Subject: Tracked cart for fire and flood crews

Hello,

We are a regional technical centre that equips forest fire and flood crews. They carry pumps, hoses and tools by hand where no vehicle can follow. We need a small remote-controlled tracked cart with an open load bay, 50 a year.

It must carry 40 kg in a standard 400 x 300 mm crate, tied down. One person lifts the crate in, so the rim may be 500 mm high at most. Loaded, the cart has to climb a 20 degree slope, stand still on it with the power off, and pass over a 140 mm stone between its tracks. We want at least 4.5 km/h, and 90 minutes of driving on rough, level ground per charge. Our chargers and spares are for 48 V, and we have settled on 1,500 W of drive power in all. The cart is often out of its driver's sight, so it needs a driving camera at least 1.1 m above the ground.

Our trailer takes 1,600 mm of length and 950 mm of width. Whatever stands tall must come off, so that the cart fits under a 650 mm shelf. Empty, it may weigh 105 kg, and four people must be able to lift it loaded over a ditch. With a flat battery it must still roll when pushed, and stand a rope pull of 1,300 N.

A stop button on the cart must halt it at once, and releasing the button must start nothing. Expect rain and mud.

We aim at 7,500 euros a cart, parts and labour. It will be built by a general engineering shop with machining, sheet metal, welding, painting and assembly. Its regular suppliers offer castings, forgings, extrusions, gears, plastics, rubber, circuit boards and surface treatment.

Please send us a design with your reasoning.

Regards,
Head of field equipment

# The design

## What the ground and the crew ask

I budget 80 kg for the empty cart, but its assemblies add up to about 92 kg, an estimate still to be weighed. So I size for 92 + 40 = 132 kg, or 1,295 N.

- **Slope:** 1,295 x sin 20° = 443 N. Rolling drag at an assumed 0.2 adds 243 N, which makes 686 N.
- **Lift:** half the weight on each handle, 650 N.
- **Bump:** half the weight at 3 g on one track, 1,950 N.
- **Tie-down:** 400 N on one lashing eye.

## Load between the tracks, motors behind it

| Choice | Option | At the brief's limits | Verdict |
|---|---|---|---|
| Tub | above the tracks | track top 317 + clearance 20 + tub 180 = 517 mm rim | over 500, loses |
| | between the tracks | rim 440 mm, width 826 mm | chosen |
| Drive | geared motor straight on the sprocket | 2 x 13.2 N m / 0.0643 m = 411 N | under 686 N, loses |
| | chain, 14 to 32 teeth | 2 x 29 / 0.0643 = 902 N | chosen |
| Motors | in line across the bay | 2 x 210 = 420 mm in 301 mm | don't fit |
| | staggered 150 mm lengthwise | 20 mm between 130 mm cowls | chosen |
| Wheels | on sprung arms | pivots and springs at six road axles | cost, loses |
| | rigid axles | hard ride at walking pace | chosen |

The load floor is 415 x 356 mm. Four lashing eyes stand 24 mm in from the sides and leave 308 mm for the 300 mm crate. The battery hangs under the floor in a 213 mm wide tray, between base rails 230 mm apart.

## From motor to belt

Each side has a 48 V, 750 W motor with a 6:1 gearbox, which gives 500 rpm. The chain brings that to 219 rpm. Eight sprocket teeth at the belt's 50.5 mm pitch then give 0.404 m x 219 = 88 m/min, or 5.3 km/h.

| At one sprocket | Needed | Available |
|---|---|---|
| Climbing 20° | 343 N x 0.0643 m = 22 N m | 29 rated |
| Climbing and turning; the skid adds 0.7 x 1,295 x 600 / (4 x 646) = 210 N | 36 N m | 54 peak |
| Holding on 20° | 14 N m | brake: 1.6 x 6 x 32/14 = 22 N m |

The sprocket is overhung, so that an endless belt can go on from the side. At peak torque the belt pulls 54 / 0.0643 = 840 N, 26 mm outside the outer bearing's centre. That bends the 25 mm shaft to 14 MPa; the chain's 830 N, 30 mm beyond the inner bearing, bends it to 16 MPa. Two 6005 bearings stand 88 mm apart; the outer one takes 840 x 114/88 = 1.1 kN from the belt, a tenth of its dynamic rating. Slots let each motor slide 4 mm either way to set its chain.

## Wheels and belt tension

Sixteen 130 mm wheels run in pairs beside the rails, each on one sealed 6004 bearing. Road wheels and idlers share one mould. The axles are welded straight to the tubes.

The idler sits on a 34 mm square slider in the upper rail's 36 mm bore. A nut on a threaded rod pushes it up to 20 mm out for a stretched belt and, run back, lets it 40 mm in for a belt change. An M10 screw clamps it.

## Frame, handles and mast

Base rails and cross members are 40 mm square tube with 1.5 mm walls; the track frames' rails have 2 mm. Each track unit hangs on two dowels while its four M10 bolts go in.

The long handle is a 35 x 1.5 mm tube, 700 mm wide, so two people can hold it. All 650 N at one tip, 195 mm beyond the strut, gives 127 N m / 1.27 cm³ = 100 MPa. The short handle, a 38 x 1.5 mm tube, is as wide: at 440 mm only 65 mm would stand out beyond each strut, too little for a hand. The same load gives it 127 N m / 1.51 cm³ = 84 MPa.

The mast comes apart in the middle and lifts out of its socket. The aerial rod unscrews.

## Materials and processes at fifty a year

Fifty carts don't pay for press tools or casting patterns, so the structure is sawn, laser-cut, folded and welded in jigs. Only the wheels and their tyres, at 800 a year each, earn moulds.

| Pieces | Material | Process | What it asks of the shape |
|---|---|---|---|
| Rails, cross members, posts, struts, handles | S235 tube | sawn, some milled or drilled | common sections |
| Flanges, pads, hub plates, gussets | S235 | laser | flat outlines, threads cut after welding |
| Cargo shell | S355, 2 mm | laser, folded | two bends |
| Motor bay, locker, guard | S235, 1.5 to 3 mm | laser, folded | few bends |
| Battery tray, locker lid | aluminium 5052 | laser; tray folded | open tray corners |
| Sliders, mast tubes | S355 | sawn; sliders drilled | plain lengths |
| Axles; drive shafts | S355; C45 | turned; shafts' keyseats milled | both ends in a collet |
| Housings, hubs, bearing sleeves | aluminium 6061 | turned | hub pilot, face and bore in one chucking |
| Tooth plates, chain wheels | wear steel 450 HB | laser, drilled | flat; chain wheels also faced |
| Wheels; tyres | PA6-GF30; natural rubber | moulded; cured on | draft, ribs, a bead that keys the tyre |
| Equipment plate; mixing board | aluminium 6061; FR4 | laser; board line | flat |

Tracks, chains, motors, controllers, battery, bearings, latches, camera and radio are bought. The belt is a stock snowmobile type, which saves a rubber mould.

## Power, stop and leads

A 48 V, 20 Ah pack feeds an 80 A fuse, a contactor and two 35 A controllers. A locker with a sloping roof, behind the crate, keeps rain off fuses, contactor and circuit board; the sealed controllers sit in the motor bay. Seven leads pass the locker's rear wall through a split entry that takes them with their plugs on.

The stop button, or 0.2 s without a radio frame, drops a self-holding relay. This opens the contactor and closes both motor brakes. The cart stays dead until the radio arms it again. A lever on each motor lifts its brake for pushing.

The mast and aerial leads run inside the base rails, with spare length and a plug each, so mast and rod can be taken off.

## Assembly and service

1. Weld the frame, tub and two track frames; paint them.
2. Fit the controllers and motors.
3. Build up the track units, bolt them on and lay the chains.
4. Draw the idlers in, slide the belts on, fit the outer wheels and tension.
5. Fit the electrics, then the battery from below, and mast and aerial last.

For a belt change the outer wheels come off and the idler is drawn in. The battery's plug pulls straight up and isolates the pack.

## Check against the brief

| Target | Verdict |
|---|---|
| 40 kg in a 400 x 300 crate, tied down | met; 4 mm free each side, and 400 N / 40 mm² = 10 MPa in one lashing eye |
| Rim 500 mm | met, 440 |
| 20° climb | force met, 902 N against 686; grip to be tested |
| Standing on 20° without power | brake torque met, 22 N m against 14, but the weaker brakes below must show it anew; grip to be tested |
| 140 mm stone | met, 162 mm under the chains |
| 4.5 km/h | met, 5.3 |
| 90 minutes | to be tested; 259 N of drag x 1.25 m/s / 0.8 + 35 W = 440 W, so 960 Wh last 2.2 h |
| 48 V, 1,500 W | met, 2 x 750 W rated; whether your chargers suit a LiFePO4 pack and its XT60 plug is still to be asked |
| Camera at 1.1 m | met, lens at 1,276 mm; reach of picture and radio out of sight to be tested |
| 1,600 x 950 mm | met, 1,432 x 826 |
| 650 mm shelf | met, 602 with mast and aerial rod off, 555 with the rod's foot off too |
| 105 kg | to be weighed; estimate 92, over my own 80 kg budget |
| Four-person lift | strength met, 33 kg each: 100 MPa at most in the handles and 325 N x 450 mm / 2.76 cm³ = 53 MPa in the base rails, against S235's 235; grip to be tested at the short handle, with 230 mm between its struts and 195 mm beyond each |
| Pushing by hand | brakes release; effort to be tested |
| 1,300 N rope pull | 8 MPa in the tow eye, 27 MPa in the tie behind it; the tie's 1.5 mm wall at the weld is to be tested |
| Stop button | circuit meets it; a safe stop is missed, since brakes and track drag may lift one end of the empty cart, even on the level; stopping to be tested |
| Rain and mud | to be tested |
| 7,500 euros | not costed, so quotes and shop hours must be added up before release; rigid axles, stock belts, one wheel mould and welded tube serve it |

These weak spots remain, and the chains, the motors' sealing class, the brakes and their release levers must be put right before release:

- The chains have no guards, so hands and feet must keep clear: safe running is missed. Each chain must get a guard that still clears the 140 mm stone. Its shape has to be worked out round the bearing housing, which reaches in to the chain wheel, round the motor's slide and, on the near side, round the charging and service leads that hang over the chain. It must also come off to lay the chain.
- The motor bay has a latch and hinge barrels for a lid, but no lid; it relies on drains and sealed controllers, and the motors must stand the rain. Their specification names no sealing class yet, and must.
- The brakes' 682 N alone may lift one end of the empty cart when it stops on slopes above about 15°, an estimate to be tested. With track drag at the assumed 0.2 it may lift on the level too: 682 + 0.2 x 92 x 9.81 = 863 N, against 682 / cos 15° = 706 N. Weaker brakes must go in, at the cost of a longer stop and less holding reserve: well under the 682 x cos 20° / cos 15° = about 660 N that lifts the empty cart on 20°, yet well over the 443 N that only balances the loaded one there. Track drag adds to their pull: at the assumed 0.2 it takes 0.2 x 92 x 9.81 x cos 20° = 170 N of the 660 and leaves the brakes 490 N, hardly more than the 443. So stops downhill, empty and loaded, must show whether one torque does both, or the brakes must close in two steps.
- A release lever stays where it is put. Left lifted, it disables its brake, for the stop button and on slopes alike, so each lever must get a switch that keeps the radio from arming the cart.
- A 3 g bump under a middle wheel stresses the lower rail's wall to an estimated 170 MPa. The first cart must prove those welds.

The model doesn't have these four changes yet: it still has the stronger brakes, release levers without switches, motors without a sealing class and chains without guards.

design.py (build123d, millimetres) builds the pieces and their assembly, and ends with product, the parts list, where each made piece names the folder of its shop programs. Its other words: bodies: what moves as one, the first standing still; joins: how the copies of a body hold; joints: a tree, each at 0 in the pose drawn; stops: copies that meet at the end of a range; couples: gears, screws, belts and cables; followers: pushed along until they touch; rolls: how it runs on the floor; cables: drawn only; order: each copy with the way it comes from, and how far; show: about six seconds of the product at work; along: threaded on before the wire is fixed; carries: the load of its use; yearly: how many are made in a year; spec: the ratings, loads, sizes and flows of such a product; drives: what moves each axis; tools: tool points with their payload. Part 1 of 4:

FILE: design.py
"""Tracked carrier: a welded two-bay tub on two rubber tracks, each driven by its own geared motor and chain."""

from math import acos, atan2, cos, degrees, dist, hypot, pi, radians, sin, sqrt, tan

from build123d import *

# X runs from the middle road wheel to the motor end. "Out" is measured outward from a track's middle.

NEAR, FAR = -1, 1
SIDES = (NEAR, FAR)  # the far running gear mirrors the near
LEAD_IN = 0.5
CLEAR = {3: 3.4, 4: 4.5, 5: 5.5, 6: 6.6, 8: 9, 10: 11, 12: 13}  # ISO 273 clearance holes
PITCH = {3: 0.5, 4: 0.7, 5: 0.8, 6: 1, 8: 1.25, 10: 1.5, 12: 1.75}
HEX = {5: (8, 3.5, 4.7), 6: (10, 4, 5.2), 8: (13, 5.3, 6.8), 10: (16, 6.4, 8.4), 12: (18, 7.5, 12)}  # across flats, head, nut
FLANGE_NUT = (12, 26, 1.8, 16.1)  # DIN 6926: thread, flange, its rim, height
LOCK_WASHER = {8: (8.7, 16.6, 2.5), 10: (10.7, 21, 2.5)}  # DIN 25201 wedge-lock pairs, wide

# Track; its slack run behind the last wheel is drawn straight
TRACK_Y, TRACK_W = 323, 180
TRACK_PITCH, TRACK_ROWS = 50.5, 44
BELT_T, LUG_H = 7, 16
ROW_W, ROW_H = 20, 2
V_LUGS, BAR_LUG = (47, 75), 24
WINDOW_L, WINDOW_W = 27, 26
GUIDE_OUT, GUIDE_L, GUIDE_W, GUIDE_H = 27.5, 28, 9, 18
CLIP_W, CLIP_H = 24, 3.5

# Wheels
WHEEL_D, WHEEL_W, WHEEL_OUT = 130, 20, 34
WHEEL_Z = LUG_H + BELT_T + WHEEL_D / 2
WHEEL_XS = (-300, 0, 300)
RIM_D, RIM_T, WEB_T, BEAD_H = 106, 3.2, 3.5, 1
WHEEL_HUB_D, WHEEL_HUB_L, WHEEL_LIP_D, WHEEL_LIP_T = 55, 22, 36, 4
SLEEVE_OUTSIDE, KEY_GROOVE_D, KEY_GROOVE_AT, KEY_GROOVE_W = 48, 46.6, 8, 4  # the knurled bearing sleeve in each wheel
WHEEL_RIBS, RIB_T, WHEEL_FILLET, DRAFT = 6, 2.4, 1, 1  # ribs on the inner face
WHEEL_BEARING = (20, 27, 42, 12)  # 6004-2RS: bore, inner ring, outside, width
WHEEL_SEAT_D = WHEEL_BEARING[2] - 0.03  # the outer ring turns, so it is the tight one
CIRCLIP_D, CIRCLIP_T, CIRCLIP_GROOVE_W = 44.5, 1.75, 1.85  # DIN 472 for a 42 bore
AXLE_D, AXLE_SEAT_D, AXLE_THREAD, AXLE_END = 24, WHEEL_BEARING[0] - 0.03, 12, 69  # a wheel slips off by hand once its nut is undone
AXLE_SHOULDER = WHEEL_OUT + WHEEL_LIP_T
AXLE_SEAT_END = AXLE_SHOULDER + WHEEL_BEARING[3] - 0.5
RELIEF_D, RELIEF_W = 9.4, 3  # DIN 76 short undercut

# Tube frames
TUBE, TUBE_T, LIGHT_T = 40, 2, 1.5
LOWER_Z = WHEEL_Z + AXLE_D / 2 + TUBE / 2
SPACER_Z, UPPER_Z, BASE_Z = LOWER_Z + TUBE, LOWER_Z + 2 * TUBE, LOWER_Z + 3 * TUBE
LOWER_L, UPPER_X, RAIL_SPACER_L = 630, -300, 110
UPPER_L = LOWER_L / 2 - UPPER_X
ARM_X, ARM_L = LOWER_L / 2 - RAIL_SPACER_L, 184
GUSSET_T, ARM_GUSSET_H, TOW_GUSSET = 6, 80, (36, 25)
CROSS_XS, PAD_OUTS = (-235, 260), (-TUBE / 2, -1.5 * TUBE)  # cross members and their bolted flanges
PAD, FLANGE, FLANGE_BOLTS, FLANGE_BOLT = (102, 30, 10), (102, 52, 6), 76, 10
DOWEL, DOWEL_L, DOWEL_HOLE, DOWEL_SLOT = 8, 20, 8.3, 12  # ISO 2338; a track unit hangs on two while its bolts go in
CROSS_LS = [2 * (TRACK_Y + out - PAD[2] - FLANGE[2]) for out in PAD_OUTS]
BASE_Y, BASE_X, KNEE_X, RAKE = 135, -495, 579, 48
DUCT_X, DUCT_HOLE, POST_HOLE = 126, 20, 24  # the base rails carry the leads to mast and antenna
RAIL_DRAIN_D, RAIL_DRAIN_XS = 8, (-470, 565)  # under each end, for the rain that runs in at mast and antenna
TIE_X, TIE_L = 548, 2 * BASE_Y - TUBE
TOW_L, TOW_W, TOW_T, TOW_HOLE, TOW_Z = 80, 50, 6, 22, 248
POST_W, POST_L, CAP_T = 70, 96, 6
LONG_BAR, SHORT_BAR = (35, 1.5, 700), (38, 1.5, 700)  # diameter, wall, length
LONG_STRUT, LONG_STRUT_Z, SHORT_STRUT = 284, 326, 196
LONG_COPE, SHORT_COPE = 3, 6  # a strut ends this far short of its bar's middle

# Tub
SHEET_T, THIN_T, BEND_R = 2, 1.5, 2
FLOOR_Z, TUB_H = BASE_Z + TUBE / 2, 180
DECK_Z, PAN_Z, RIM_Z = FLOOR_Z + SHEET_T, FLOOR_Z + THIN_T, FLOOR_Z + TUB_H
CARGO_X, CARGO_L, CARGO_W = BASE_X + POST_W, 600, 360
PARTITION_X, PARTITION_LIP = CARGO_X + CARGO_L, 20
INSIDE_W, BEHIND_PARTITION = CARGO_W - 2 * SHEET_T, PARTITION_X - SHEET_T
BAY_L, BAY_W, BAY_CHAMFER = 410, 2 * BASE_Y + TUBE, 16
STERN_X = PARTITION_X + BAY_L
PAN_PROFILE = [(0, 0), (BAY_L - BAY_CHAMFER, 0), (BAY_L, BAY_CHAMFER * tan(radians(RAKE))), (BAY_L, TUB_H)]
STRIP_H, STRIP_T = 20, 3
BARREL_D, BARREL_L, BARREL_BORE, BARREL_SINK = 16, 30, 8, 4
RIM_STRIP_L, END_STRIP_L = BAY_L - BARREL_D - 2, BAY_W + 2 * STRIP_T
DRAIN_D, DRAIN_XS, DRAIN_Y, PAN_DRAIN_XS = 10, (-408, -22), 164, (245, 510)
LASHING, LASHING_HOLE, LASHING_XS = (24, 26, 4), 14, (-375, -100)
LATCH_X, LATCH_Z, LATCH_PIVOT, LATCH_RAISED = CARGO_X + CARGO_L / 2, 394, 9, 43
PANEL_Z, METER_X, STOP_X, SWITCH_X = 386, -39, 25, 80
METER_CUT, STOP_HOLE, SWITCH_CUT = (45.5, 26.5), 22.3, (19.2, 12.9)  # IEC 60947-5-1 22 mm hole; panel cut-outs

# Tensioner
SLIDER, SLIDER_T, SLIDER_X, SLIDER_L = 34, 3, -420, 270
IDLER = (-400, UPPER_Z + SLIDER / 2 + AXLE_D / 2)
TAKE_UP, SLACKEN = 20, 40  # out, for a belt that has stretched; in, to change it
BOSS_X, BOSS_D, BOSS_SINK, TENSION_THREAD = -245, 24, 1, 12
BUSH_D, BUSH_BORE, SLOT_W = 20, 12.5, 22
EYE_OUT, EYE_D, EYE_W, EYE_L, ADJUSTER_L = 35, 25, 14, 120, 36  # DIN 444 eye bolt, DIN 6334 long nut
BUSH_L = EYE_OUT - EYE_W / 2 - SLIDER / 2
TAB_X, TAB, TAB_HOLE = -150, (30, 32, 8), 14.5
CLAMP_X, CLAMP_PAD, CLAMP_THREAD, CLAMP_SCREW_L = -201, (38, 28, 12), 10, 25

# Final drive
SPROCKET_TEETH, TOOTH_PLATE_T, TOOTH_TIP_R, TOOTH_ROOT_W, TOOTH_TIP_W = 8, 12, 77, 22, 9
POCKET_W, POCKET_R = 19, 53  # lighten the tooth plate between its bolts, under hub and ring
SPROCKET_R = SPROCKET_TEETH * TRACK_PITCH / (2 * pi)
ROOT_R = SPROCKET_R - BELT_T / 2
SPROCKET = (432, IDLER[1] + WHEEL_D / 2 - ROOT_R)
DRUM_D, DRUM_T, DRUM_BOLTS, DRUM_PCD, DRUM_BOLT = 120, 10, 8, 92, 6
HUB_PILOT_D, HUB_L, PILOT_PLAY = 64, 38, 0.3
HUB_OUT = -TOOTH_PLATE_T / 2 - DRUM_T
DRIVE_BEARING = (25, 32, 47, 12)  # 6005-2RS
SHAFT_D, SHAFT_SEAT_D, SHAFT_HUB_D, SHAFT_COLLAR_D = 25, 25.01, 24.97, 31
SPACER_BORE, SPACER_L = 25.2, 4
HOUSING_D, HOUSING_L, HOUSING_BORE, HOUSING_SEAT_D = 62, 100, 42, DRIVE_BEARING[2] - 0.01
HOUSING_SEAT_L = DRIVE_BEARING[3] + 0.1  # end float, so that the end screws can't cramp the bearings
HOUSING_OUT = HUB_OUT - SPACER_L - HOUSING_L
HOUSING_FLANGE_D, HOUSING_FLANGE_T, HOUSING_PCD, HOUSING_BOLTS, HOUSING_BOLT = 104, 10, 82, 4, 8
HUB_PLATE_R, HUB_PLATE_T, HUB_PLATE_TAIL, HUB_PLATE_TAIL_H = 55, 10, 105, 28
HUB_PLATE_OUT = -1.5 * TUBE - HUB_PLATE_T
HOUSING_FLANGE_AT = HUB_PLATE_OUT - HOUSING_FLANGE_T - HOUSING_OUT
CHAIN_HUB_D, CHAIN_HUB_L, CHAIN_FLANGE_D, CHAIN_FLANGE_T, CHAIN_FLANGE_AT = 44, 32, 76, 8, 16
CHAIN_HUB_OUT = HOUSING_OUT - SPACER_L - CHAIN_HUB_L
CHAIN_BOLTS, CHAIN_PCD, CHAIN_BOLT = 6, 60, 6
SHAFT_OUT = CHAIN_HUB_OUT + 1
SHAFT_L = HUB_OUT + HUB_L - 1 - SHAFT_OUT
SHAFT_SEATS = (HOUSING_OUT - SHAFT_OUT, HOUSING_OUT + HOUSING_L - SHAFT_OUT)
KEY_W, KEY_H, KEY_L, KEY_SINK, KEYWAY_TO = 8, 7, 25, 4, 15.8  # DIN 6885 A on a 25 shaft
KEYS_AT = (16, SHAFT_L - 18)
END_THREAD, END_THREAD_L, END_DRILL_L = 8, 16, 21
END_CAP_D, END_WASHER_D, END_WASHER_T, SINK_D = 62, 42, 8, 18  # ISO 10642 countersink

# Chains (ISO 606 08B-1) and motors
CHAIN_PITCH, ROLLER_D, CHAIN_INSIDE, LINK_H, LINK_T = 12.7, 8.51, 7.75, 11.6, 1.5
SEAT_R, TOOTH_RISE = 4.35, 4
PINION_TEETH, CHAIN_WHEEL_TEETH, CHAIN_WHEEL_T = 14, 32, 7.2  # the large wheel's teeth
TOOTH_CHAMFER = (5, 1.3)  # down from the tip, and in from each side
WHEEL_WINDOWS, WHEEL_WINDOW_D, WHEEL_WINDOW_PCD = 12, 13, 93
CHAIN_Y = TRACK_Y + CHAIN_HUB_OUT + CHAIN_FLANGE_AT - CHAIN_WHEEL_T / 2
CHAIN_LINKS, CHAIN_RISE = {NEAR: 52, FAR: 42}, {NEAR: 142, FAR: 86}
MOTOR_CLOCK = {NEAR: CHAIN_RISE[NEAR] - 180, FAR: CHAIN_RISE[FAR]}
BRACKET_W, BRACKET_H, BRACKET_DEPTH, BRACKET_T, MOTOR_SLIDE = 130, 140, 38, 3, 8
BRACKET_PROFILE = [(-BRACKET_W / 2, BRACKET_DEPTH), (-BRACKET_W / 2, 0), (BRACKET_W / 2, 0), (BRACKET_W / 2, BRACKET_DEPTH)]
MOTOR_Y = BAY_W / 2 - THIN_T - BRACKET_T
MOTOR_PCD, MOTOR_BOLT, MOTOR_BOLT_ANGLES, NOSE_D, NOSE_L = 80, 8, (20, 140, 260), 44, 11
GEARBOX_D, GEARBOX_L, MOTOR_D, MOTOR_L, COWL_L, MOTOR_RIBS = 100, 50, 126, 130, 30, 32
LEAD_R, LEAD_AT = 71, -GEARBOX_L - 14
COWL_END, BRAKE_SOCKET_R = -GEARBOX_L - MOTOR_L - COWL_L, 42
RELEASE_PIN, RELEASE_L, RELEASE_AT, RELEASE_SWING = 8, 48, 90, 60  # the brake's hand release
MOTOR_SHAFT_D, SHOULDER_AT, PINION_T = 20, 12, 7.2
SHIM_D, SHIM_PACK = 28, 2  # DIN 988; rings go from one side of the pinion to the other, to line up the chain within 2 each way
PINION_AT = SHOULDER_AT + SHIM_PACK
PINION_L = CHAIN_Y - MOTOR_Y + PINION_T / 2 - PINION_AT
PINION_THREAD_AT = PINION_AT + PINION_L + SHIM_PACK - 0.5

# Mast and antenna
POST_TOP = FLOOR_Z + POST_L + CAP_T
MAST_X, MAST_D, MAST_T, MAST_BORE, MAST_TOP = -455, 30, 1.5, 30.3, 1250
SOCKET_D, SOCKET_SPIGOT_D, SOCKET_L, SOCKET_ABOVE, SOCKET_FLOOR, SOCKET_HOLE = 41, 35, 55, 24, 5, 24
SOCKET_Z = POST_TOP + SOCKET_ABOVE - SOCKET_L
MAST_FOOT, MAST_JOINT = SOCKET_Z + SOCKET_FLOOR, 775
SLEEVE_Z, SLEEVE_L, SLEEVE_D, SLEEVE_BAND_D, SLEEVE_BAND_L = 750, 94, 35, 41, 18
MAST_SCREW, MAST_SCREW_L, SOCKET_SCREW_AT = 5, 8, SOCKET_L - 10
HEAD, HEAD_HOLE, HEAD_SCREWS = (46, 62, 4), 12, 48  # camera and its plate
ANTENNA_X, ANTENNA_THREAD, ANTENNA_FOOT_L, BEADS, BEAD_PITCH = -479, 10, 240, 36, 15
WHIP_Z, NECK_D, NECK_L = POST_TOP + ANTENNA_FOOT_L, 5, 3
AERIAL_Z, AERIAL_L, AERIAL_THREAD, AERIAL_THREAD_L = WHIP_Z + BEADS * BEAD_PITCH, 154, 4, 8  # the rod's tip and the aerial on it
COAX_OFFSET, TIES = 9, {1: 0, 9: 180, 13: 180, 25: 180, 29: 180, 34: 180}  # the neck that a tie sits in, and the side that the coax lies on
WHIP_THREAD, WHIP_THREAD_L, ANTENNA_STUD_L, WELD_NUT = 6, 10, 14, (17, 8)  # DIN 928 weld nut
COAX_X, COAX_HOLE = -447, 14  # an SMA plug passes before the slit grommet goes in
MAST_COUPLER, COAX_COUPLER, COAX_COUPLER_X = (9, 40), (9, 28), -429  # diameter and length, mated

# Battery, in a tray under the floor between the cross members
STUD, STUD_L, STUD_HOLE, SMALL_STUD, SMALL_STUD_L = 6, 16, 7, 5, 12
BATTERY, BATTERY_X, MAT_T = (320, 200, 75), -19, 3
FOAM_T, FOAM_GAP, BATTERY_PAD, TOP_PAD_XS = 5, 3.5, (120, 25), (-140, 115)
BATTERY_Z = FLOOR_Z - FOAM_GAP - BATTERY[2]
TRAY_T, TRAY_R, TRAY_FOOT, TRAY_SIDE_H, TRAY_PAD_Z = 3, 4, 25, 55, 38
TRAY_L, TRAY_W = (size + 2 * (FOAM_GAP + TRAY_T) for size in BATTERY[:2])
TRAY_Z = BATTERY_Z - MAT_T - TRAY_T
TRAY_RISE, TRAY_STUDS = FLOOR_Z - TRAY_T - TRAY_Z, (TRAY_L + 30, 150)
TRAY_PROFILE = [(-TRAY_L / 2 - TRAY_FOOT, TRAY_RISE), (-TRAY_L / 2, TRAY_RISE), (-TRAY_L / 2, 0),
                (TRAY_L / 2, 0), (TRAY_L / 2, TRAY_RISE), (TRAY_L / 2 + TRAY_FOOT, TRAY_RISE)]
TRAY_SECTION = [(-TRAY_W / 2, TRAY_SIDE_H), (-TRAY_W / 2, 0), (TRAY_W / 2, 0), (TRAY_W / 2, TRAY_SIDE_H)]
TOWER, TOWER_AT, TOWER_CUT, TOWER_SEAL_W = (56, 40, 16), (50, -62), (62, 46), 10  # the pack's sockets stand up through the floor into the locker
TOWER_TOP = FLOOR_Z - FOAM_GAP + TOWER[2]
BATTERY_PLUG, BATTERY_PLUG_X, BATTERY_PLUG_SINK, CHARGE_SOCKET_X = (16, 37, 48), 38, 12, 65

# Locker for the electrics, between the load floor and the partition
LOCKER_X, LOCKER_TOP, ROOF_SLOPE, ROOF_LIP = -8, 428, 22, 4  # the load floor takes an ISO 3394 box of 400 x 300
ROOF_L, ROOF_W = BEHIND_PARTITION - LOCKER_X, INSIDE_W / cos(radians(ROOF_SLOPE)) - ROOF_LIP * tan(radians(ROOF_SLOPE))
EAVE_Z = LOCKER_TOP - INSIDE_W * tan(radians(ROOF_SLOPE))
ROOF_PROFILE = [(0, ROOF_LIP), (0, 0), (ROOF_L, 0)]
HATCH, HATCH_AT, LID_LAP, LID_SCREW_LAP, LID_SCREW = (130, 286), (85, 219), 16, 8, 5
STANDOFF_D, STANDOFF_L = 7.1, THIN_T + FOAM_GAP
TETHER_ON_LID, TETHER_ON_WALL = (-52, -36), (-50, 405)
GUARD_L, GUARD_H, GUARD_DEPTH, METER_LEAD_Y, METER_LEAD_HOLE = 64, 40, 24, -167, 10
GUARD_PROFILE = [(0, GUARD_DEPTH), (0, 0), (GUARD_L, 0)]
GUARD_SECTION = [(-GUARD_H / 2, GUARD_DEPTH), (-GUARD_H / 2, 0), (GUARD_H / 2, 0), (GUARD_H / 2, GUARD_DEPTH)]
VENT_AT, VENT_THREAD = (-136, 346), 12
WAYS = {"charge": 10, "far supply": 9, "near supply": 9, "far brake": 4, "far signal": 5, "near brake": 4, "near signal": 5}  # the leads' diameters
ENTRY, ENTRY_Y, ENTRY_Z, WAY_PITCH, ENTRY_CUT, ENTRY_STUDS = (154, 34, 17), 21, 283, 21, (144, 20), 168  # every plug passes the cut-out

# Electrics
PLATE, PLATE_AT, PLATE_STUDS = (126, 260, 6), (77, -26), [(100, -143), (128, -10), (25, 93), (128, 93)]
PLATE_Z = DECK_Z + PLATE[2]
EAR_T = 3
UNITS = {"fuse": (54, -142, 0, 66), "converter": (50, -108, 0, 58), "contactor": (117, -84, 90, 54), "charge fuse": (113, -42, 0, 38),
         "block": (56, -10.5, 0, 70), "receiver": (76, 92, 0, 46)}  # x, y, turn, distance between the ears' holes
BOARD, BOARD_AT, BOARD_HOLES, PILLAR_L = (122, 64, 1.6), (77, 46), (113, 55), 6
BOARD_Z = PLATE_Z + PILLAR_L
BOARD_PLUGS = {"supply": (-44, -24), "stop": (-26, -24), "brakes": (-2, -24), "precharge": (41, -24), "coil": (20, -26),
               "camera": (-44, 26), "receiver": (-10, 26), "near": (32, 26), "far": (11, 26)}
VH_WAYS, VH_PITCH, VH_PEG, VH_PEG_D = {"supply": 2, "precharge": 3, "stop": 4, "brakes": 5}, 3.96, (-1.5, 3.4), 1.45  # JST VH sockets
CONTROLLER, CONTROLLER_Z, CONTROLLER_STUDS = (180, 84, 44), 348, (212, 60)
CHARGE_PLUG, SERVICE_PLUG = (412, -205, 321), (470, -205, 338)


# ---------------------------------------------------------------- geometry

def polar(r, angle, centre=(0, 0)):
    return centre[0] + r * cos(radians(angle)), centre[1] + r * sin(radians(angle))


def circle_of(d, count, first=0):
    return [polar(d / 2, first + 360 * k / count) for k in range(count)]


def corners(length, width, centre=(0, 0)):
    return [(centre[0] + i * length / 2, centre[1] + j * width / 2) for i in (-1, 1) for j in (-1, 1)]


def belt_legs(wheels):
    """A belt clockwise round wheels (x, z, radius, belt length a radian): for each, the angles where it runs on and off, and the straight after."""
    pairs = list(zip(wheels, wheels[1:] + wheels[:1]))
    offs = [atan2(b[1] - a[1], b[0] - a[0]) + acos((a[2] - b[2]) / dist(a[:2], b[:2])) for a, b in pairs]
    straights = [sqrt(dist(a[:2], b[:2]) ** 2 - (a[2] - b[2]) ** 2) for a, b in pairs]
    return [(wheel, on, on - (on - off) % (2 * pi), run) for wheel, on, off, run in zip(wheels, offs[-1:] + offs, offs, straights)]


def belt_length(wheels):
    return sum((on - off) * wheel[3] + run for wheel, on, off, run in belt_legs(wheels))


def belt_point(wheels, along):
    """The place and the outward angle of a point that lies so far along the belt."""
    along %= belt_length(wheels)
    for (x, z, r, roll), on, off, run in belt_legs(wheels):
        angle = max(on - along / roll, off)
        along -= (on - angle) * roll
        if along <= run + 1e-6:
            return x + r * cos(angle) + along * sin(angle), z + r * sin(angle) - along * cos(angle), degrees(angle)
        along -= run


def pitch_radius(teeth):
    return CHAIN_PITCH / (2 * sin(pi / teeth))


CORD_R = (WHEEL_D + BELT_T) / 2
TRACK_WHEELS = [(*SPROCKET, SPROCKET_R, SPROCKET_R), *((x, z, CORD_R, CORD_R) for x, z in ((WHEEL_XS[2], WHEEL_Z), (WHEEL_XS[0], WHEEL_Z), IDLER))]
ROW_STEP = belt_length(TRACK_WHEELS) / TRACK_ROWS
FIRST_ROW = -SPROCKET[0] % ROW_STEP  # a row of lugs lies over the middle wheel
DRIVE_ANGLE = belt_point(TRACK_WHEELS, FIRST_ROW + ROW_STEP / 2)[2]


def chain_wheels(side):
    """Chain wheel and pinion, at the distance that the chain's links allow."""
    def apart(centres):
        return [(*at, pitch_radius(teeth), teeth * CHAIN_PITCH / (2 * pi))
                for at, teeth in ((SPROCKET, CHAIN_WHEEL_TEETH), (polar(centres, CHAIN_RISE[side], SPROCKET), PINION_TEETH))]

    centres = 150
    for _ in range(8):
        centres += (CHAIN_LINKS[side] * CHAIN_PITCH - belt_length(apart(centres))) / 2
    return apart(centres)


def chain_pins(side):
    wheels = chain_wheels(side)
    first = (belt_legs(wheels)[0][1] - radians(DRIVE_ANGLE)) * wheels[0][3] % CHAIN_PITCH
    return [belt_point(wheels, first + k * CHAIN_PITCH) for k in range(CHAIN_LINKS[side])]


MOTOR_AT = {side: chain_wheels(side)[1][:2] for side in SIDES}
PINION_ANGLE = {side: min(chain_pins(side), key=lambda pin: dist(pin[:2], polar(40, CHAIN_RISE[side], MOTOR_AT[side])))[2] for side in SIDES}
LONG_BAR_AT = polar(LONG_STRUT, 180 - RAKE, (BASE_X, LONG_STRUT_Z))
SHORT_BAR_AT = polar(SHORT_STRUT, RAKE, (KNEE_X, BASE_Z))
EARS = {name: [polar(way * span / 2, turn, (x, y)) for way in (-1, 1)] for name, (x, y, turn, span) in UNITS.items()}
TRAY_STUDS_AT = corners(*TRAY_STUDS, (BATTERY_X, 0))
WAY_YS = {name: ENTRY_Y + (k - (len(WAYS) - 1) / 2) * WAY_PITCH for k, name in enumerate(WAYS)}
CONTROLLER_STUDS_AT = corners(*CONTROLLER_STUDS, (0, CONTROLLER_Z))
ENTRY_STUDS_AT = [(ENTRY_Y + way * ENTRY_STUDS / 2, ENTRY_Z) for way in (-1, 1)]
STERN_HOLES = [(y, z - FLOOR_Z) for y, z in CONTROLLER_STUDS_AT]
LID_SCREWS = [(i * (HATCH[0] / 2 + LID_SCREW_LAP), j * (HATCH[1] / 2 + LID_SCREW_LAP))
              for i, rows in ((-1, (-1, -1 / 3, 1 / 3, 1)), (0, (-1, 1)), (1, (-1, -1 / 3, 1 / 3, 1))) for j in rows]
UP = (Align.CENTER, Align.CENTER, Align.MIN)
DOWN = (Align.CENTER, Align.CENTER, Align.MAX)


# ---------------------------------------------------------------- shared features

def tube(length, wall=TUBE_T, width=TUBE, height=TUBE, start=0, end=0):
    """A length of cold-formed hollow section along X, its ends sawn at the given bevels."""
    with BuildPart() as part:
        with BuildSketch(Plane.YZ.offset(-height)):
            RectangleRounded(width, height, 2 * wall)
            RectangleRounded(width - 2 * wall, height - 2 * wall, wall, mode=Mode.SUBTRACT)
        extrude(amount=length + 2 * height)
        split(bisect_by=Plane((0, 0, 0), z_dir=(1, 0, -tan(radians(start)))))
        split(bisect_by=Plane((length, 0, 0), z_dir=(-1, 0, tan(radians(end)))))
    return part.part


def ring(outside, bore, length):
    with BuildPart() as part:
        with BuildSketch():
            Circle(outside / 2)
            Circle(bore / 2, mode=Mode.SUBTRACT)
        extrude(amount=length)
    return part.part


def turned(outline):
    """A body of revolution about Z; the outline's points are (diameter, z), with a chamfer's size as a third number."""
    with BuildPart() as part:
        with BuildSketch(Plane.XZ) as section:
            with BuildLine():
                Polyline([(d / 2, z) for d, z, *_ in outline], close=True)
            make_face()
            for d, z, *edge in outline:
                if edge:
                    chamfer(section.vertices().sort_by_distance((d / 2, z, 0))[0], edge[0])
        revolve(axis=Axis.Z)
    return part.part


def bush_outline(outside, bore, length):
    return [(bore, 0, LEAD_IN), (outside, 0, LEAD_IN), (outside, length, LEAD_IN), (bore, length, LEAD_IN)]


def folded(profile, thickness=SHEET_T, radius=BEND_R):
    """The section of a folded sheet that lies to the left of the profile."""
    points = [Vector(p) for p in profile]
    ways = [(b - a).normalized() for a, b in zip(points, points[1:])]
    lefts = [Vector(-way.Y, way.X) for way in ways]
    inner = [p + (a + b) * (thickness / (1 + a.dot(b))) for p, a, b in zip(points, lefts[:1] + lefts, lefts + lefts[-1:])]
    with BuildSketch() as section:
        with BuildLine():
            Polyline(points + inner[::-1], close=True)
        make_face()
        for under, over, a, b in zip(points[1:], inner[1:], ways, ways[1:]):
            outside, inside = (under, over) if a.cross(b).Z > 0 else (over, under)
            fillet(section.vertices().sort_by_distance(outside)[0], radius + thickness)
            fillet(section.vertices().sort_by_distance(inside)[0], radius)
    return section.sketch


def flat_span(profile, thickness, radius):
    """From where to where a tray's bottom is flat: up to each bend, or to a free end."""
    bottom = [k for k, (_, height) in enumerate(profile) if height == 0]
    return [profile[k][0] + way * (radius + thickness) * (0 < k < len(profile) - 1) for k, way in zip(bottom, (1, -1))]


def folded_tray(profile, section, thickness, radius):
    """A sheet folded to one profile along X and another along Y, its corners left open."""
    (x0, x1), (y0, y1) = flat_span(profile, thickness, radius), flat_span(section, thickness, radius)
    with BuildPart() as tray:
        extrude(Plane.XZ.offset(-y0) * folded(profile, thickness, radius), amount=y1 - y0, dir=(0, 1, 0))
        extrude(Plane.YZ.offset(x0) * folded(section, thickness, radius), amount=x1 - x0, dir=(1, 0, 0))
    return tray.part


def motor_slots(turn=0, hand=1):
    """Slots for a motor's nose and bolts, along which it slides to tighten its chain."""
    with BuildSketch() as slots:
        SlotCenterToCenter(MOTOR_SLIDE, NOSE_D + 1, rotation=turn)
        with Locations([polar(MOTOR_PCD / 2, turn + hand * angle) for angle in MOTOR_BOLT_ANGLES]):
            SlotCenterToCenter(MOTOR_SLIDE, CLEAR[MOTOR_BOLT], rotation=turn)
    return slots.sketch


def chain_teeth(teeth):
    """An 08B-1 sprocket's outline, with a roller seat on +X."""
    step, r = 360 / teeth, pitch_radius(teeth)
    chord, flank = r * cos(pi / teeth), CHAIN_PITCH - SEAT_R
    land = sqrt(flank ** 2 - TOOTH_RISE ** 2) - CHAIN_PITCH / 2
    with BuildSketch() as outline:
        with BuildLine():
            for k in range(teeth):
                def at(x, y, turn=(k + 0.5) * step):
                    return Vector(x, y).rotate(Axis.Z, turn)

                foot = CHAIN_PITCH / 2 - SEAT_R
                ThreePointArc(at(chord, foot, (k - 0.5) * step), polar(r - SEAT_R, k * step), at(chord, -foot))
                RadiusArc(at(chord, -foot), at(chord + TOOTH_RISE, -land), -flank)
                Line(at(chord + TOOTH_RISE, -land), at(chord + TOOTH_RISE, land))
                RadiusArc(at(chord + TOOTH_RISE, land), at(chord, foot), -flank)
        make_face()
    return outline.sketch


def tub_section():
    """The inside of the cargo shell, seen from one end."""
    with BuildSketch() as section:
        with Locations((0, SHEET_T)):
            Rectangle(INSIDE_W, TUB_H - SHEET_T, align=(Align.CENTER, Align.MIN))
        fillet(section.vertices().group_by(Axis.Y)[0], BEND_R)
    return section.sketch


# ---------------------------------------------------------------- tub

CARGO_PROFILE = [(-CARGO_W / 2, TUB_H), (-CARGO_W / 2, 0), (CARGO_W / 2, 0), (CARGO_W / 2, TUB_H)]
PARTITION_PROFILE = [(SHEET_T, 0), (TUB_H, 0), (TUB_H, PARTITION_LIP)]


def cargo_floor_holes():
    with BuildSketch() as holes:
        with Locations((-CARGO_X, 0)):
            with Locations(PLATE_STUDS + TRAY_STUDS_AT):
                Circle(STUD / 2)
            with Locations([(x, side * DRAIN_Y) for x in DRAIN_XS for side in SIDES]):
                Circle(DRAIN_D / 2)
            with Locations([(DUCT_X, side * BASE_Y) for side in SIDES]):
                Circle(DUCT_HOLE / 2)
            with Locations(TOWER_AT):
                RectangleRounded(*TOWER_CUT, 5)
    return holes.sketch


def panel_holes():
    with BuildSketch() as holes:
        with Locations((METER_X - CARGO_X, PANEL_Z - FLOOR_Z)):
            Rectangle(*METER_CUT)
        with Locations((STOP_X - CARGO_X, PANEL_Z - FLOOR_Z)):
            Circle(STOP_HOLE / 2)
        with Locations((SWITCH_X - CARGO_X, PANEL_Z - FLOOR_Z)):
            Rectangle(*SWITCH_CUT)
    return holes.sketch


def make_cargo_shell():
    with BuildPart() as shell:
        extrude(Plane.YZ * folded(CARGO_PROFILE), amount=CARGO_L, dir=(1, 0, 0))
        extrude(cargo_floor_holes(), amount=SHEET_T, mode=Mode.SUBTRACT)
        extrude(Plane.XZ * panel_holes(), amount=CARGO_W / 2, mode=Mode.SUBTRACT)
    return shell.part


def make_lashing_eye():
    """Stands across the corner between floor and side."""
    width, height, thickness = LASHING
    with BuildPart() as eye:
        with BuildSketch() as outline:
            Rectangle(width, height, align=(Align.MIN, Align.MIN))
            fillet(outline.vertices().sort_by_distance((width, height, 0))[0], width / 2)
            chamfer(outline.vertices().sort_by_distance((0, 0, 0))[0], BEND_R + 1)
            with Locations((width / 2, height - width / 2)):
                Circle(LASHING_HOLE / 2, mode=Mode.SUBTRACT)
        extrude(amount=thickness)
    return eye.part


def make_end_wall():
    with BuildPart() as wall:
        extrude(tub_section(), amount=THIN_T)
    return wall.part


def partition_holes():
    with BuildSketch() as holes:
        with Locations([(-y, z - FLOOR_Z) for y, z in (*CONTROLLER_STUDS_AT, *ENTRY_STUDS_AT, TETHER_ON_WALL)]):
            Circle(SMALL_STUD / 2)
        with Locations((-VENT_AT[0], VENT_AT[1] - FLOOR_Z)):
            Circle((VENT_THREAD + PILOT_PLAY) / 2)
        with Locations((-ENTRY_Y, ENTRY_Z - FLOOR_Z)):
            RectangleRounded(*ENTRY_CUT, 3)
    return holes.sketch


def make_partition():
    with BuildPart() as wall:
        extrude(Plane.YZ * folded(PARTITION_PROFILE), amount=CARGO_W / 2, both=True)
        extrude(tub_section(), amount=PARTITION_LIP, mode=Mode.INTERSECT)
        extrude(partition_holes(), amount=SHEET_T, mode=Mode.SUBTRACT)
    return wall.part


def make_motor_pan():
    """Floor and end wall of the motor bay; the slant between them clears the struts."""
    with BuildPart() as pan:
        extrude(Plane.XZ * folded(PAN_PROFILE, THIN_T), amount=BAY_W / 2 - THIN_T, both=True)
        with Locations([(x - PARTITION_X, 0) for x in PAN_DRAIN_XS]):
            Hole(DRAIN_D / 2)
        with BuildSketch(Plane.YZ.offset(BAY_L)):
            with Locations(STERN_HOLES):
                Circle(SMALL_STUD / 2)
        extrude(amount=-THIN_T, mode=Mode.SUBTRACT)
    return pan.part


def motor_wall(side):
    with BuildPart() as wall:
        with BuildSketch():
            Polygon(*PAN_PROFILE, (0, TUB_H), align=None)
            with Locations((0, TUB_H)):
                Rectangle(BARREL_D + 1, BARREL_D / 2 + BARREL_SINK, align=(Align.MIN, Align.MAX), mode=Mode.SUBTRACT)
        extrude(amount=THIN_T)
        extrude(Pos(MOTOR_AT[side][0] - PARTITION_X, MOTOR_AT[side][1] - FLOOR_Z) * motor_slots(MOTOR_CLOCK[side], -side), amount=THIN_T,
                mode=Mode.SUBTRACT)
    return wall.part


def make_near_motor_wall():
    return motor_wall(NEAR)


def make_far_motor_wall():
    return motor_wall(FAR)


def bracket_slots(side):
    """The motor's slots, seen from inside the bay."""
    return Pos(0, MOTOR_AT[side][1] - PAN_Z) * motor_slots(90 + side * (MOTOR_CLOCK[side] - 90), -1)


def motor_bracket(side):
    """A channel that stands on the base rail and takes the motor's weight and the chain's pull off the wall"""
    with BuildPart() as bracket:
        extrude(Plane.XZ * folded(BRACKET_PROFILE, BRACKET_T, BRACKET_T), amount=BRACKET_H, dir=(0, 1, 0))
        extrude(bracket_slots(side), amount=BRACKET_T, mode=Mode.SUBTRACT)
    return bracket.part


def make_near_motor_bracket():
    return motor_bracket(NEAR)


def make_far_motor_bracket():
    return motor_bracket(FAR)


def flat_bar(length):
    with BuildPart() as bar:
        Box(length, STRIP_H, STRIP_T, align=(Align.MIN, Align.CENTER, Align.CENTER))
    return bar.part


def make_rim_strip():
    return flat_bar(RIM_STRIP_L)


def make_end_strip():
    return flat_bar(END_STRIP_L)


BARREL_OUTLINE = bush_outline(BARREL_D, BARREL_BORE, BARREL_L)


def make_hinge_barrel():
    """Takes the pin of a lid for the motor bay; none is fitted."""
    return turned(BARREL_OUTLINE)


# ---------------------------------------------------------------- base frame and handles

RAIL_HOLES = [(MAST_X - BASE_X, POST_HOLE), (DUCT_X - BASE_X, DUCT_HOLE)]


def make_base_rail():
    """A lead goes in from the locker, and is turned up into the post by a finger at the rail's open end."""
    with BuildPart() as rail:
        add(tube(KNEE_X - BASE_X, LIGHT_T, end=-RAKE / 2))
        for x, d in RAIL_HOLES:
            with Locations((x, 0, TUBE / 2)):
                Hole(d / 2, 2 * LIGHT_T)
        with Locations([(x - BASE_X, 0, -TUBE / 2) for x in RAIL_DRAIN_XS]):
            Hole(RAIL_DRAIN_D / 2, 2 * LIGHT_T)
    return rail.part


def make_end_tie():
    return tube(TIE_L, LIGHT_T)


def make_front_cross_member():
    return tube(CROSS_LS[0], LIGHT_T)


def make_rear_cross_member():
    return tube(CROSS_LS[1], LIGHT_T)


def bolting_plate(size, hole):
    with BuildPart() as plate:
        with BuildSketch():
            RectangleRounded(size[0], size[1], 5)
            with GridLocations(FLANGE_BOLTS, 0, 2, 1):
                Circle(hole / 2, mode=Mode.SUBTRACT)
        extrude(amount=size[2])
    return plate.part


def make_flange():
    """The dowel's hole also vents the cross member while it is welded."""
    with BuildPart() as flange:
        add(bolting_plate(FLANGE, CLEAR[FLANGE_BOLT]))
        Hole(DOWEL_HOLE / 2)
    return flange.part


def make_slotted_flange():
    """Sets only the height of its dowel; the flange beside the chain sets the length."""
    with BuildPart() as flange:
        add(bolting_plate(FLANGE, CLEAR[FLANGE_BOLT]))
        with BuildSketch():
            SlotOverall(DOWEL_SLOT, DOWEL_HOLE)
        extrude(amount=FLANGE[2], mode=Mode.SUBTRACT)
    return flange.part


def make_tow_eye():
    with BuildPart() as eye:
        with BuildSketch():
            Rectangle(TOW_L - TOW_W / 2, TOW_W, align=(Align.MIN, Align.CENTER))
            with Locations((TOW_L - TOW_W / 2, 0)):
                Circle(TOW_W / 2)
                Circle(TOW_HOLE / 2, mode=Mode.SUBTRACT)
        extrude(amount=TOW_T)
    return eye.part


def gusset(*outline):
    with BuildPart() as plate:
        with BuildSketch():
            Polygon(*outline, align=None)
        extrude(amount=GUSSET_T)
    return plate.part


def make_tow_gusset():
    length, height = TOW_GUSSET
    return gusset((0, 0), (length, 0), (length, 4), (4, height), (0, height))


def make_post():
    return tube(POST_L, height=POST_W)


POST_X = BASE_X + POST_W / 2


def post_cap(*holes):
    with BuildPart() as cap:
        with BuildSketch():
            RectangleRounded(POST_W, TUBE, 2 * TUBE_T)
            for x, d in holes:
                with Locations((x - POST_X, 0)):
                    Circle(d / 2, mode=Mode.SUBTRACT)
        extrude(amount=CAP_T)
    return cap.part


def make_antenna_cap():
    return post_cap((ANTENNA_X, CLEAR[ANTENNA_THREAD]), (COAX_X, COAX_HOLE))


def make_mast_cap():
    return post_cap((MAST_X, SOCKET_SPIGOT_D + PILOT_PLAY))


def strut(length, cope, bevel, bar):
    with BuildPart() as part:
        add(tube(length - cope, LIGHT_T, start=bevel))
        with Locations((length, 0, 0)):
            Cylinder(bar[0] / 2, TUBE, rotation=(90, 0, 0), mode=Mode.SUBTRACT)
    return part.part


def make_long_strut():
    return strut(LONG_STRUT, LONG_COPE, RAKE, LONG_BAR)


def make_short_strut():
    return strut(SHORT_STRUT, SHORT_COPE, RAKE / 2, SHORT_BAR)


def pipe(d, wall, length):
    return ring(d, d - 2 * wall, length)


def make_long_handle():
    return pipe(*LONG_BAR)


def make_short_handle():
    return pipe(*SHORT_BAR)


# ---------------------------------------------------------------- track frames and tensioners

def make_lower_rail():
    """Of the same tube as the upper rail, since the unsprung axles are welded straight to it."""
    return tube(LOWER_L)


def make_rail_spacer():
    return tube(RAIL_SPACER_L, LIGHT_T)


def pad_holes(x):
    """Holes in the wall behind a frame pad, into which its tap, reamer and bolts run out."""
    return [(x + way * FLANGE_BOLTS / 2, 0, -TUBE / 2) for way in (-1, 0, 1)]


def padded_tube(length, pad_x):
    with BuildPart() as rail:
        add(tube(length))
        with Locations(pad_holes(pad_x)):
            Cylinder(CLEAR[FLANGE_BOLT] / 2, TUBE_T, align=UP, mode=Mode.SUBTRACT)
    return rail.part


def make_drive_arm():
    return padded_tube(ARM_L, CROSS_XS[1] - ARM_X)


def make_arm_gusset():
    """Closes the drive arm's end and braces the hub plate."""
    return gusset((0, 0), (TUBE - 1, 0), (TUBE - 1, TUBE), (6, ARM_GUSSET_H), (0, ARM_GUSSET_H))


SLOT_AT, SLOT_L = BOSS_X + (SLACKEN - TAKE_UP) / 2 - UPPER_X, TAKE_UP + SLACKEN + BUSH_D


def make_upper_rail():
    """The slot's ends stop the slider. The clamp hole goes through both walls, so that one rail serves both sides."""
    with BuildPart() as rail:
        add(padded_tube(UPPER_L, CROSS_XS[0] - UPPER_X))
        with BuildSketch(Plane.XY.offset(TUBE / 2)):
            with Locations((SLOT_AT, 0)):
                SlotOverall(SLOT_L, SLOT_W)
        extrude(amount=-TUBE_T, mode=Mode.SUBTRACT)
        with Locations(Plane.XZ):
            with Locations((CLAMP_X - UPPER_X, 0)):
                Hole(CLEAR[CLAMP_THREAD] / 2)
    return rail.part


def make_frame_pad():
    with BuildPart() as pad:
        add(bolting_plate(PAD, FLANGE_BOLT))
        Hole(DOWEL / 2)
    return pad.part


def make_hub_plate():
    drop, r = SPROCKET[1] - UPPER_Z, HUB_PLATE_R
    with BuildPart() as plate:
        with BuildSketch() as outline:
            Circle(r)
            with Locations((0, -drop)):
                Rectangle(HUB_PLATE_TAIL, HUB_PLATE_TAIL_H, align=(Align.MAX, Align.CENTER))
            fillet([v for v in outline.vertices() if v.X < -r / 2 and v.Y < 0], 6)
            Circle((HOUSING_D + PILOT_PLAY) / 2, mode=Mode.SUBTRACT)
            with Locations(circle_of(HOUSING_PCD, HOUSING_BOLTS, 45)):
                Circle(HOUSING_BOLT / 2, mode=Mode.SUBTRACT)
        extrude(amount=HUB_PLATE_T)
    return plate.part


def make_tension_tab():
    with BuildPart() as tab:
        with BuildSketch() as outline:
            Rectangle(TAB[0], TAB[1], align=(Align.MIN, Align.CENTER))
            fillet(outline.vertices().group_by(Axis.X)[-1], 6)
            with Locations((EYE_OUT - TUBE / 2, 0)):
                Circle(TAB_HOLE / 2, mode=Mode.SUBTRACT)
        extrude(amount=TAB[2])
    return tab.part


def make_clamp_pad():
    with BuildPart() as pad:
        with BuildSketch():
            RectangleRounded(CLAMP_PAD[0], CLAMP_PAD[1], 3)
        extrude(amount=CLAMP_PAD[2])
        Hole(CLAMP_THREAD / 2)
    return pad.part


def make_slider():
    with BuildPart() as slider:
        add(tube(SLIDER_L, SLIDER_T, SLIDER, SLIDER))
        with Locations((BOSS_X - SLIDER_X, 0)):
            Hole(BOSS_D / 2)
    return slider.part


BOSS_L = SLIDER - BOSS_SINK
BOSS_OUTLINE = [(TENSION_THREAD, 0, LEAD_IN), (BOSS_D - 0.2, 0, 1), (BOSS_D - 0.2, BOSS_L, LEAD_IN), (TENSION_THREAD, BOSS_L, LEAD_IN)]
BUSH_OUTLINE = bush_outline(BUSH_D, BUSH_BORE, BUSH_L)


def make_slider_boss():
    """Welded at its sunk inboard end only, so that the bead lies under the sliding face and the bush has a clean seat"""
    return turned(BOSS_OUTLINE)


def make_slot_bush():
    return turned(BUSH_OUTLINE)


# ---------------------------------------------------------------- wheels

AXLE_HALF = [(AXLE_D, AXLE_SHOULDER), (AXLE_SEAT_D, AXLE_SHOULDER), (AXLE_SEAT_D, AXLE_SEAT_END, LEAD_IN),
             (AXLE_THREAD, AXLE_SEAT_END), (AXLE_THREAD, AXLE_END, 1.2), (0, AXLE_END)]
AXLE_OUTLINE = [(d, -z, *edge) for d, z, *edge in AXLE_HALF[::-1]] + AXLE_HALF


def make_axle():
    with BuildPart() as axle:
        add(turned(AXLE_OUTLINE))
        with Locations((0, 0, AXLE_SEAT_END), (0, 0, -AXLE_SEAT_END - RELIEF_W)):
            add(ring(AXLE_THREAD + 1, RELIEF_D, RELIEF_W), mode=Mode.SUBTRACT)
    return axle.part


def wheel_tread():
    """The rim's outside as (diameter, z): drafted from the parting, with a bead that keys the tyre."""
    mid, lean = WHEEL_W / 2, 2 * tan(radians(DRAFT))
    half = [(RIM_D - lean * mid, mid), (RIM_D, 3), (RIM_D + 2 * BEAD_H, 1.5)]
    return [(d, mid - z) for d, z in half] + [(d, mid + z) for d, z in half[::-1]]


SLEEVE_KEY = [(SLEEVE_OUTSIDE, WHEEL_HUB_L), (SLEEVE_OUTSIDE, KEY_GROOVE_AT + KEY_GROOVE_W), (KEY_GROOVE_D, KEY_GROOVE_AT + KEY_GROOVE_W),
              (KEY_GROOVE_D, KEY_GROOVE_AT), (SLEEVE_OUTSIDE, KEY_GROOVE_AT), (SLEEVE_OUTSIDE, 0)]


def make_wheel():
    """Moulded round its bearing sleeve."""
    lean, inside = 2 * tan(radians(DRAFT)), RIM_D - 2 * RIM_T
    low, high = (WHEEL_W - WEB_T) / 2, (WHEEL_W + WEB_T) / 2
    with BuildPart() as pocket:
        with BuildSketch(Plane.XY.offset(low)) as sector:
            Circle(inside / 2)
            Circle(WHEEL_HUB_D / 2, mode=Mode.SUBTRACT)
            with PolarLocations(inside / 4, WHEEL_RIBS):
                Rectangle(inside / 2 + 1, RIB_T, mode=Mode.SUBTRACT)
            fillet(sector.vertices(), 2 * WHEEL_FILLET)
        extrude(amount=-low, taper=-DRAFT)
        fillet(pocket.edges().group_by(Axis.Z)[-1], WHEEL_FILLET)
    with BuildPart() as wheel:
        add(turned([*SLEEVE_KEY, *wheel_tread(), (inside + lean * low, WHEEL_W), (inside, high), (WHEEL_HUB_D, high),
                    (WHEEL_HUB_D - lean * (WHEEL_HUB_L - high), WHEEL_HUB_L)]))
        fillet(wheel.edges().filter_by(GeomType.CIRCLE).filter_by_position(Axis.Z, high - 0.01, high + 0.01), WHEEL_FILLET)
        add(pocket.part, mode=Mode.SUBTRACT)
    return wheel.part


GROOVE_AT = WHEEL_LIP_T + WHEEL_BEARING[3]
WHEEL_BORE = [(WHEEL_SEAT_D, WHEEL_HUB_L, LEAD_IN), (WHEEL_SEAT_D, GROOVE_AT + CIRCLIP_GROOVE_W), (CIRCLIP_D, GROOVE_AT + CIRCLIP_GROOVE_W),
              (CIRCLIP_D, GROOVE_AT), (WHEEL_SEAT_D, GROOVE_AT), (WHEEL_SEAT_D, WHEEL_LIP_T), (WHEEL_LIP_D, WHEEL_LIP_T), (WHEEL_LIP_D, 0)]


def make_bearing_sleeve():
    """A metal seat, which keeps its grip on the bearing when the nylon swells or creeps."""
    return turned(WHEEL_BORE + SLEEVE_KEY[::-1])


def make_tyre():
    with BuildPart() as tyre:
        add(turned([(WHEEL_D, 0), (WHEEL_D, WHEEL_W), *wheel_tread()[::-1]]))
        fillet([edge for edge in tyre.edges().filter_by(GeomType.CIRCLE) if edge.radius > WHEEL_D / 2 - 1], 2.5)
    return tyre.part


# ---------------------------------------------------------------- final drive

def make_tooth_plate():
    root_x = sqrt(ROOT_R ** 2 - (TOOTH_ROOT_W / 2) ** 2)
    with BuildPart() as plate:
        with BuildSketch() as outline:
            Circle(ROOT_R)
            with PolarLocations(0, SPROCKET_TEETH):
                Polygon((root_x - 4, -TOOTH_ROOT_W / 2 - 1.5), (TOOTH_TIP_R, -TOOTH_TIP_W / 2), (TOOTH_TIP_R, TOOTH_TIP_W / 2),
                        (root_x - 4, TOOTH_ROOT_W / 2 + 1.5), align=None)
            fillet([v for v in outline.vertices() if hypot(v.X, v.Y) > ROOT_R + 1], 3)
            fillet([v for v in outline.vertices() if hypot(v.X, v.Y) < ROOT_R + 1], 3)
            with PolarLocations(POCKET_R / 2, DRUM_BOLTS, 180 / DRUM_BOLTS):
                SlotOverall(POCKET_R, POCKET_W, mode=Mode.SUBTRACT)
            Circle((HUB_PILOT_D + PILOT_PLAY) / 2, mode=Mode.SUBTRACT)
        extrude(amount=TOOTH_PLATE_T)
        with Locations(circle_of(DRUM_PCD, DRUM_BOLTS)):
            Hole(CLEAR[DRUM_BOLT] / 2)
    return plate.part


def make_support_ring():
    """Carries the belt beside the teeth."""
    with BuildPart() as drum:
        add(ring(DRUM_D, HUB_PILOT_D + PILOT_PLAY, DRUM_T))
        with Locations(circle_of(DRUM_PCD, DRUM_BOLTS)):
            Hole(CLEAR[DRUM_BOLT] / 2)
    return drum.part


def keyed_hub(outline, length, bolts, bolt):
    with BuildPart() as hub:
        add(turned(outline))
        Box(KEYWAY_TO, KEY_W, length, align=(Align.MIN, Align.CENTER, Align.MIN), mode=Mode.SUBTRACT)
        with Locations(bolts):
            Hole(bolt / 2)
    return hub.part


SPROCKET_HUB_OUTLINE = [(SHAFT_D, 0, LEAD_IN), (DRUM_D, 0, 1), (DRUM_D, DRUM_T, LEAD_IN), (HUB_PILOT_D, DRUM_T), (HUB_PILOT_D, HUB_L, 1),
                        (SHAFT_D, HUB_L, LEAD_IN)]

CHAIN_HUB_OUTLINE = [(SHAFT_D, 0, LEAD_IN), (CHAIN_HUB_D, 0, 1), (CHAIN_HUB_D, CHAIN_FLANGE_AT), (CHAIN_FLANGE_D, CHAIN_FLANGE_AT, LEAD_IN),
                     (CHAIN_FLANGE_D, CHAIN_FLANGE_AT + CHAIN_FLANGE_T, LEAD_IN), (CHAIN_HUB_D, CHAIN_FLANGE_AT + CHAIN_FLANGE_T),
                     (CHAIN_HUB_D, CHAIN_HUB_L, 1), (SHAFT_D, CHAIN_HUB_L, LEAD_IN)]


def make_sprocket_hub():
    return keyed_hub(SPROCKET_HUB_OUTLINE, HUB_L, circle_of(DRUM_PCD, DRUM_BOLTS), DRUM_BOLT)


def make_chain_hub():
    return keyed_hub(CHAIN_HUB_OUTLINE, CHAIN_HUB_L, circle_of(CHAIN_PCD, CHAIN_BOLTS, 30), CHAIN_BOLT)


CHAIN_TIP_D = round(2 * (pitch_radius(CHAIN_WHEEL_TEETH) + TOOTH_RISE))
CHAIN_WHEEL_OUTLINE = [(0, 0), (CHAIN_TIP_D - 2 * TOOTH_CHAMFER[0], 0), (CHAIN_TIP_D, TOOTH_CHAMFER[1]), (CHAIN_TIP_D, CHAIN_WHEEL_T - TOOTH_CHAMFER[1]),
                       (CHAIN_TIP_D - 2 * TOOTH_CHAMFER[0], CHAIN_WHEEL_T), (0, CHAIN_WHEEL_T)]


def chain_wheel_blank(thickness):
    with BuildPart() as blank:
        extrude(chain_teeth(CHAIN_WHEEL_TEETH), amount=thickness)
        Hole((CHAIN_HUB_D + PILOT_PLAY) / 2)
        with Locations(circle_of(CHAIN_PCD, CHAIN_BOLTS, 30)):
            Hole(CLEAR[CHAIN_BOLT] / 2)
        with Locations(circle_of(WHEEL_WINDOW_PCD, WHEEL_WINDOWS, 15)):
            Hole(WHEEL_WINDOW_D / 2)
    return blank.part


def make_chain_wheel():
    with BuildPart() as wheel:
        add(chain_wheel_blank(CHAIN_WHEEL_T))
        add(turned(CHAIN_WHEEL_OUTLINE), mode=Mode.INTERSECT)
    return wheel.part


SHAFT_OUTLINE = [(0, 0), (SHAFT_HUB_D, 0, 1), (SHAFT_HUB_D, SHAFT_SEATS[0] - 1), (SHAFT_SEAT_D, SHAFT_SEATS[0]),
                 (SHAFT_SEAT_D, SHAFT_SEATS[0] + DRIVE_BEARING[3]),
                 (SHAFT_COLLAR_D, SHAFT_SEATS[0] + DRIVE_BEARING[3]), (SHAFT_COLLAR_D, SHAFT_SEATS[1] - DRIVE_BEARING[3]),
                 (SHAFT_SEAT_D, SHAFT_SEATS[1] - DRIVE_BEARING[3]),
                 (SHAFT_SEAT_D, SHAFT_SEATS[1]), (SHAFT_HUB_D, SHAFT_SEATS[1] + 1), (SHAFT_HUB_D, SHAFT_L, 1), (0, SHAFT_L)]


def make_drive_shaft():
    with BuildPart() as shaft:
        add(turned(SHAFT_OUTLINE))
        with BuildSketch(Plane((SHAFT_D / 2 - KEY_SINK, 0, 0), x_dir=(0, 0, 1), z_dir=(1, 0, 0))):
            with Locations([(at, 0) for at in KEYS_AT]):
                SlotOverall(KEY_L, KEY_W)
        extrude(amount=KEY_H, mode=Mode.SUBTRACT)
        with Locations(Plane.XY.offset(SHAFT_L), Plane((0, 0, 0), z_dir=(0, 0, -1))):
            Hole(END_THREAD / 2, END_THREAD_L)
            Hole(3.4, END_DRILL_L)
    return shaft.part


HOUSING_OUTLINE = [(HOUSING_SEAT_D, 0, LEAD_IN), (HOUSING_D, 0, 1), (HOUSING_D, HOUSING_FLANGE_AT), (HOUSING_FLANGE_D, HOUSING_FLANGE_AT, LEAD_IN),
                   (HOUSING_FLANGE_D, HOUSING_FLANGE_AT + HOUSING_FLANGE_T, LEAD_IN), (HOUSING_D, HOUSING_FLANGE_AT + HOUSING_FLANGE_T),
                   (HOUSING_D, HOUSING_L, 1),
                   (HOUSING_SEAT_D, HOUSING_L, LEAD_IN), (HOUSING_SEAT_D, HOUSING_L - HOUSING_SEAT_L), (HOUSING_BORE, HOUSING_L - HOUSING_SEAT_L),
                   (HOUSING_BORE, HOUSING_SEAT_L), (HOUSING_SEAT_D, HOUSING_SEAT_L)]


def make_bearing_housing():
    with BuildPart() as housing:
        add(turned(HOUSING_OUTLINE))
        with Locations(circle_of(HOUSING_PCD, HOUSING_BOLTS, 45)):
            Hole(CLEAR[HOUSING_BOLT] / 2)
    return housing.part


SPACER_OUTLINE = [(SPACER_BORE, 0), (SHAFT_COLLAR_D, 0), (SHAFT_COLLAR_D, SPACER_L, 0.3), (SPACER_BORE, SPACER_L, 0.3)]


def make_hub_spacer():
    return turned(SPACER_OUTLINE)


def end_washer_outline(d):
    bore = CLEAR[END_THREAD]
    return [(bore, 0), (d, 0, LEAD_IN), (d, END_WASHER_T, 1.5), (SINK_D, END_WASHER_T), (bore, END_WASHER_T - (SINK_D - bore) / 2)]


def make_end_cap():
    return turned(end_washer_outline(END_CAP_D))


def make_end_washer():
    return turned(end_washer_outline(END_WASHER_D))


# ---------------------------------------------------------------- mast

SOCKET_OUTLINE = [(SOCKET_HOLE, 0, LEAD_IN), (SOCKET_SPIGOT_D, 0, 1), (SOCKET_SPIGOT_D, SOCKET_L - SOCKET_ABOVE), (SOCKET_D, SOCKET_L - SOCKET_ABOVE),
                  (SOCKET_D, SOCKET_L, LEAD_IN), (MAST_BORE, SOCKET_L, 1), (MAST_BORE, SOCKET_FLOOR), (SOCKET_HOLE, SOCKET_FLOOR)]
BAND = ((SLEEVE_L - SLEEVE_BAND_L) / 2, (SLEEVE_L + SLEEVE_BAND_L) / 2)
SLEEVE_OUTLINE = [(MAST_BORE, 0, LEAD_IN), (SLEEVE_D, 0, LEAD_IN), (SLEEVE_D, BAND[0]), (SLEEVE_BAND_D, BAND[0], LEAD_IN),
                  (SLEEVE_BAND_D, BAND[1], LEAD_IN), (SLEEVE_D, BAND[1]), (SLEEVE_D, SLEEVE_L, LEAD_IN), (MAST_BORE, SLEEVE_L, LEAD_IN)]


def mast_clamp(outline, screw_at):
    with BuildPart() as clamp:
        add(turned(outline))
        with BuildSketch(Plane.YZ):
            with Locations((0, screw_at)):
                Circle(MAST_SCREW / 2)
        extrude(amount=-MAST_D, mode=Mode.SUBTRACT)
    return clamp.part


def make_mast_socket():
    return mast_clamp(SOCKET_OUTLINE, SOCKET_SCREW_AT)


def make_mast_sleeve():
    return mast_clamp(SLEEVE_OUTLINE, SLEEVE_L / 2)


def make_lower_mast():
    return pipe(MAST_D, MAST_T, MAST_JOINT - MAST_FOOT)


def make_upper_mast():
    return pipe(MAST_D, MAST_T, MAST_TOP - MAST_JOINT)


def make_mast_head():
    with BuildPart() as head:
        with BuildSketch():
            RectangleRounded(HEAD[0], HEAD[1], 6)
        extrude(amount=HEAD[2])
        Hole(HEAD_HOLE / 2)
        with GridLocations(0, HEAD_SCREWS, 1, 2):
            Hole(CLEAR[4] / 2)
    return head.part
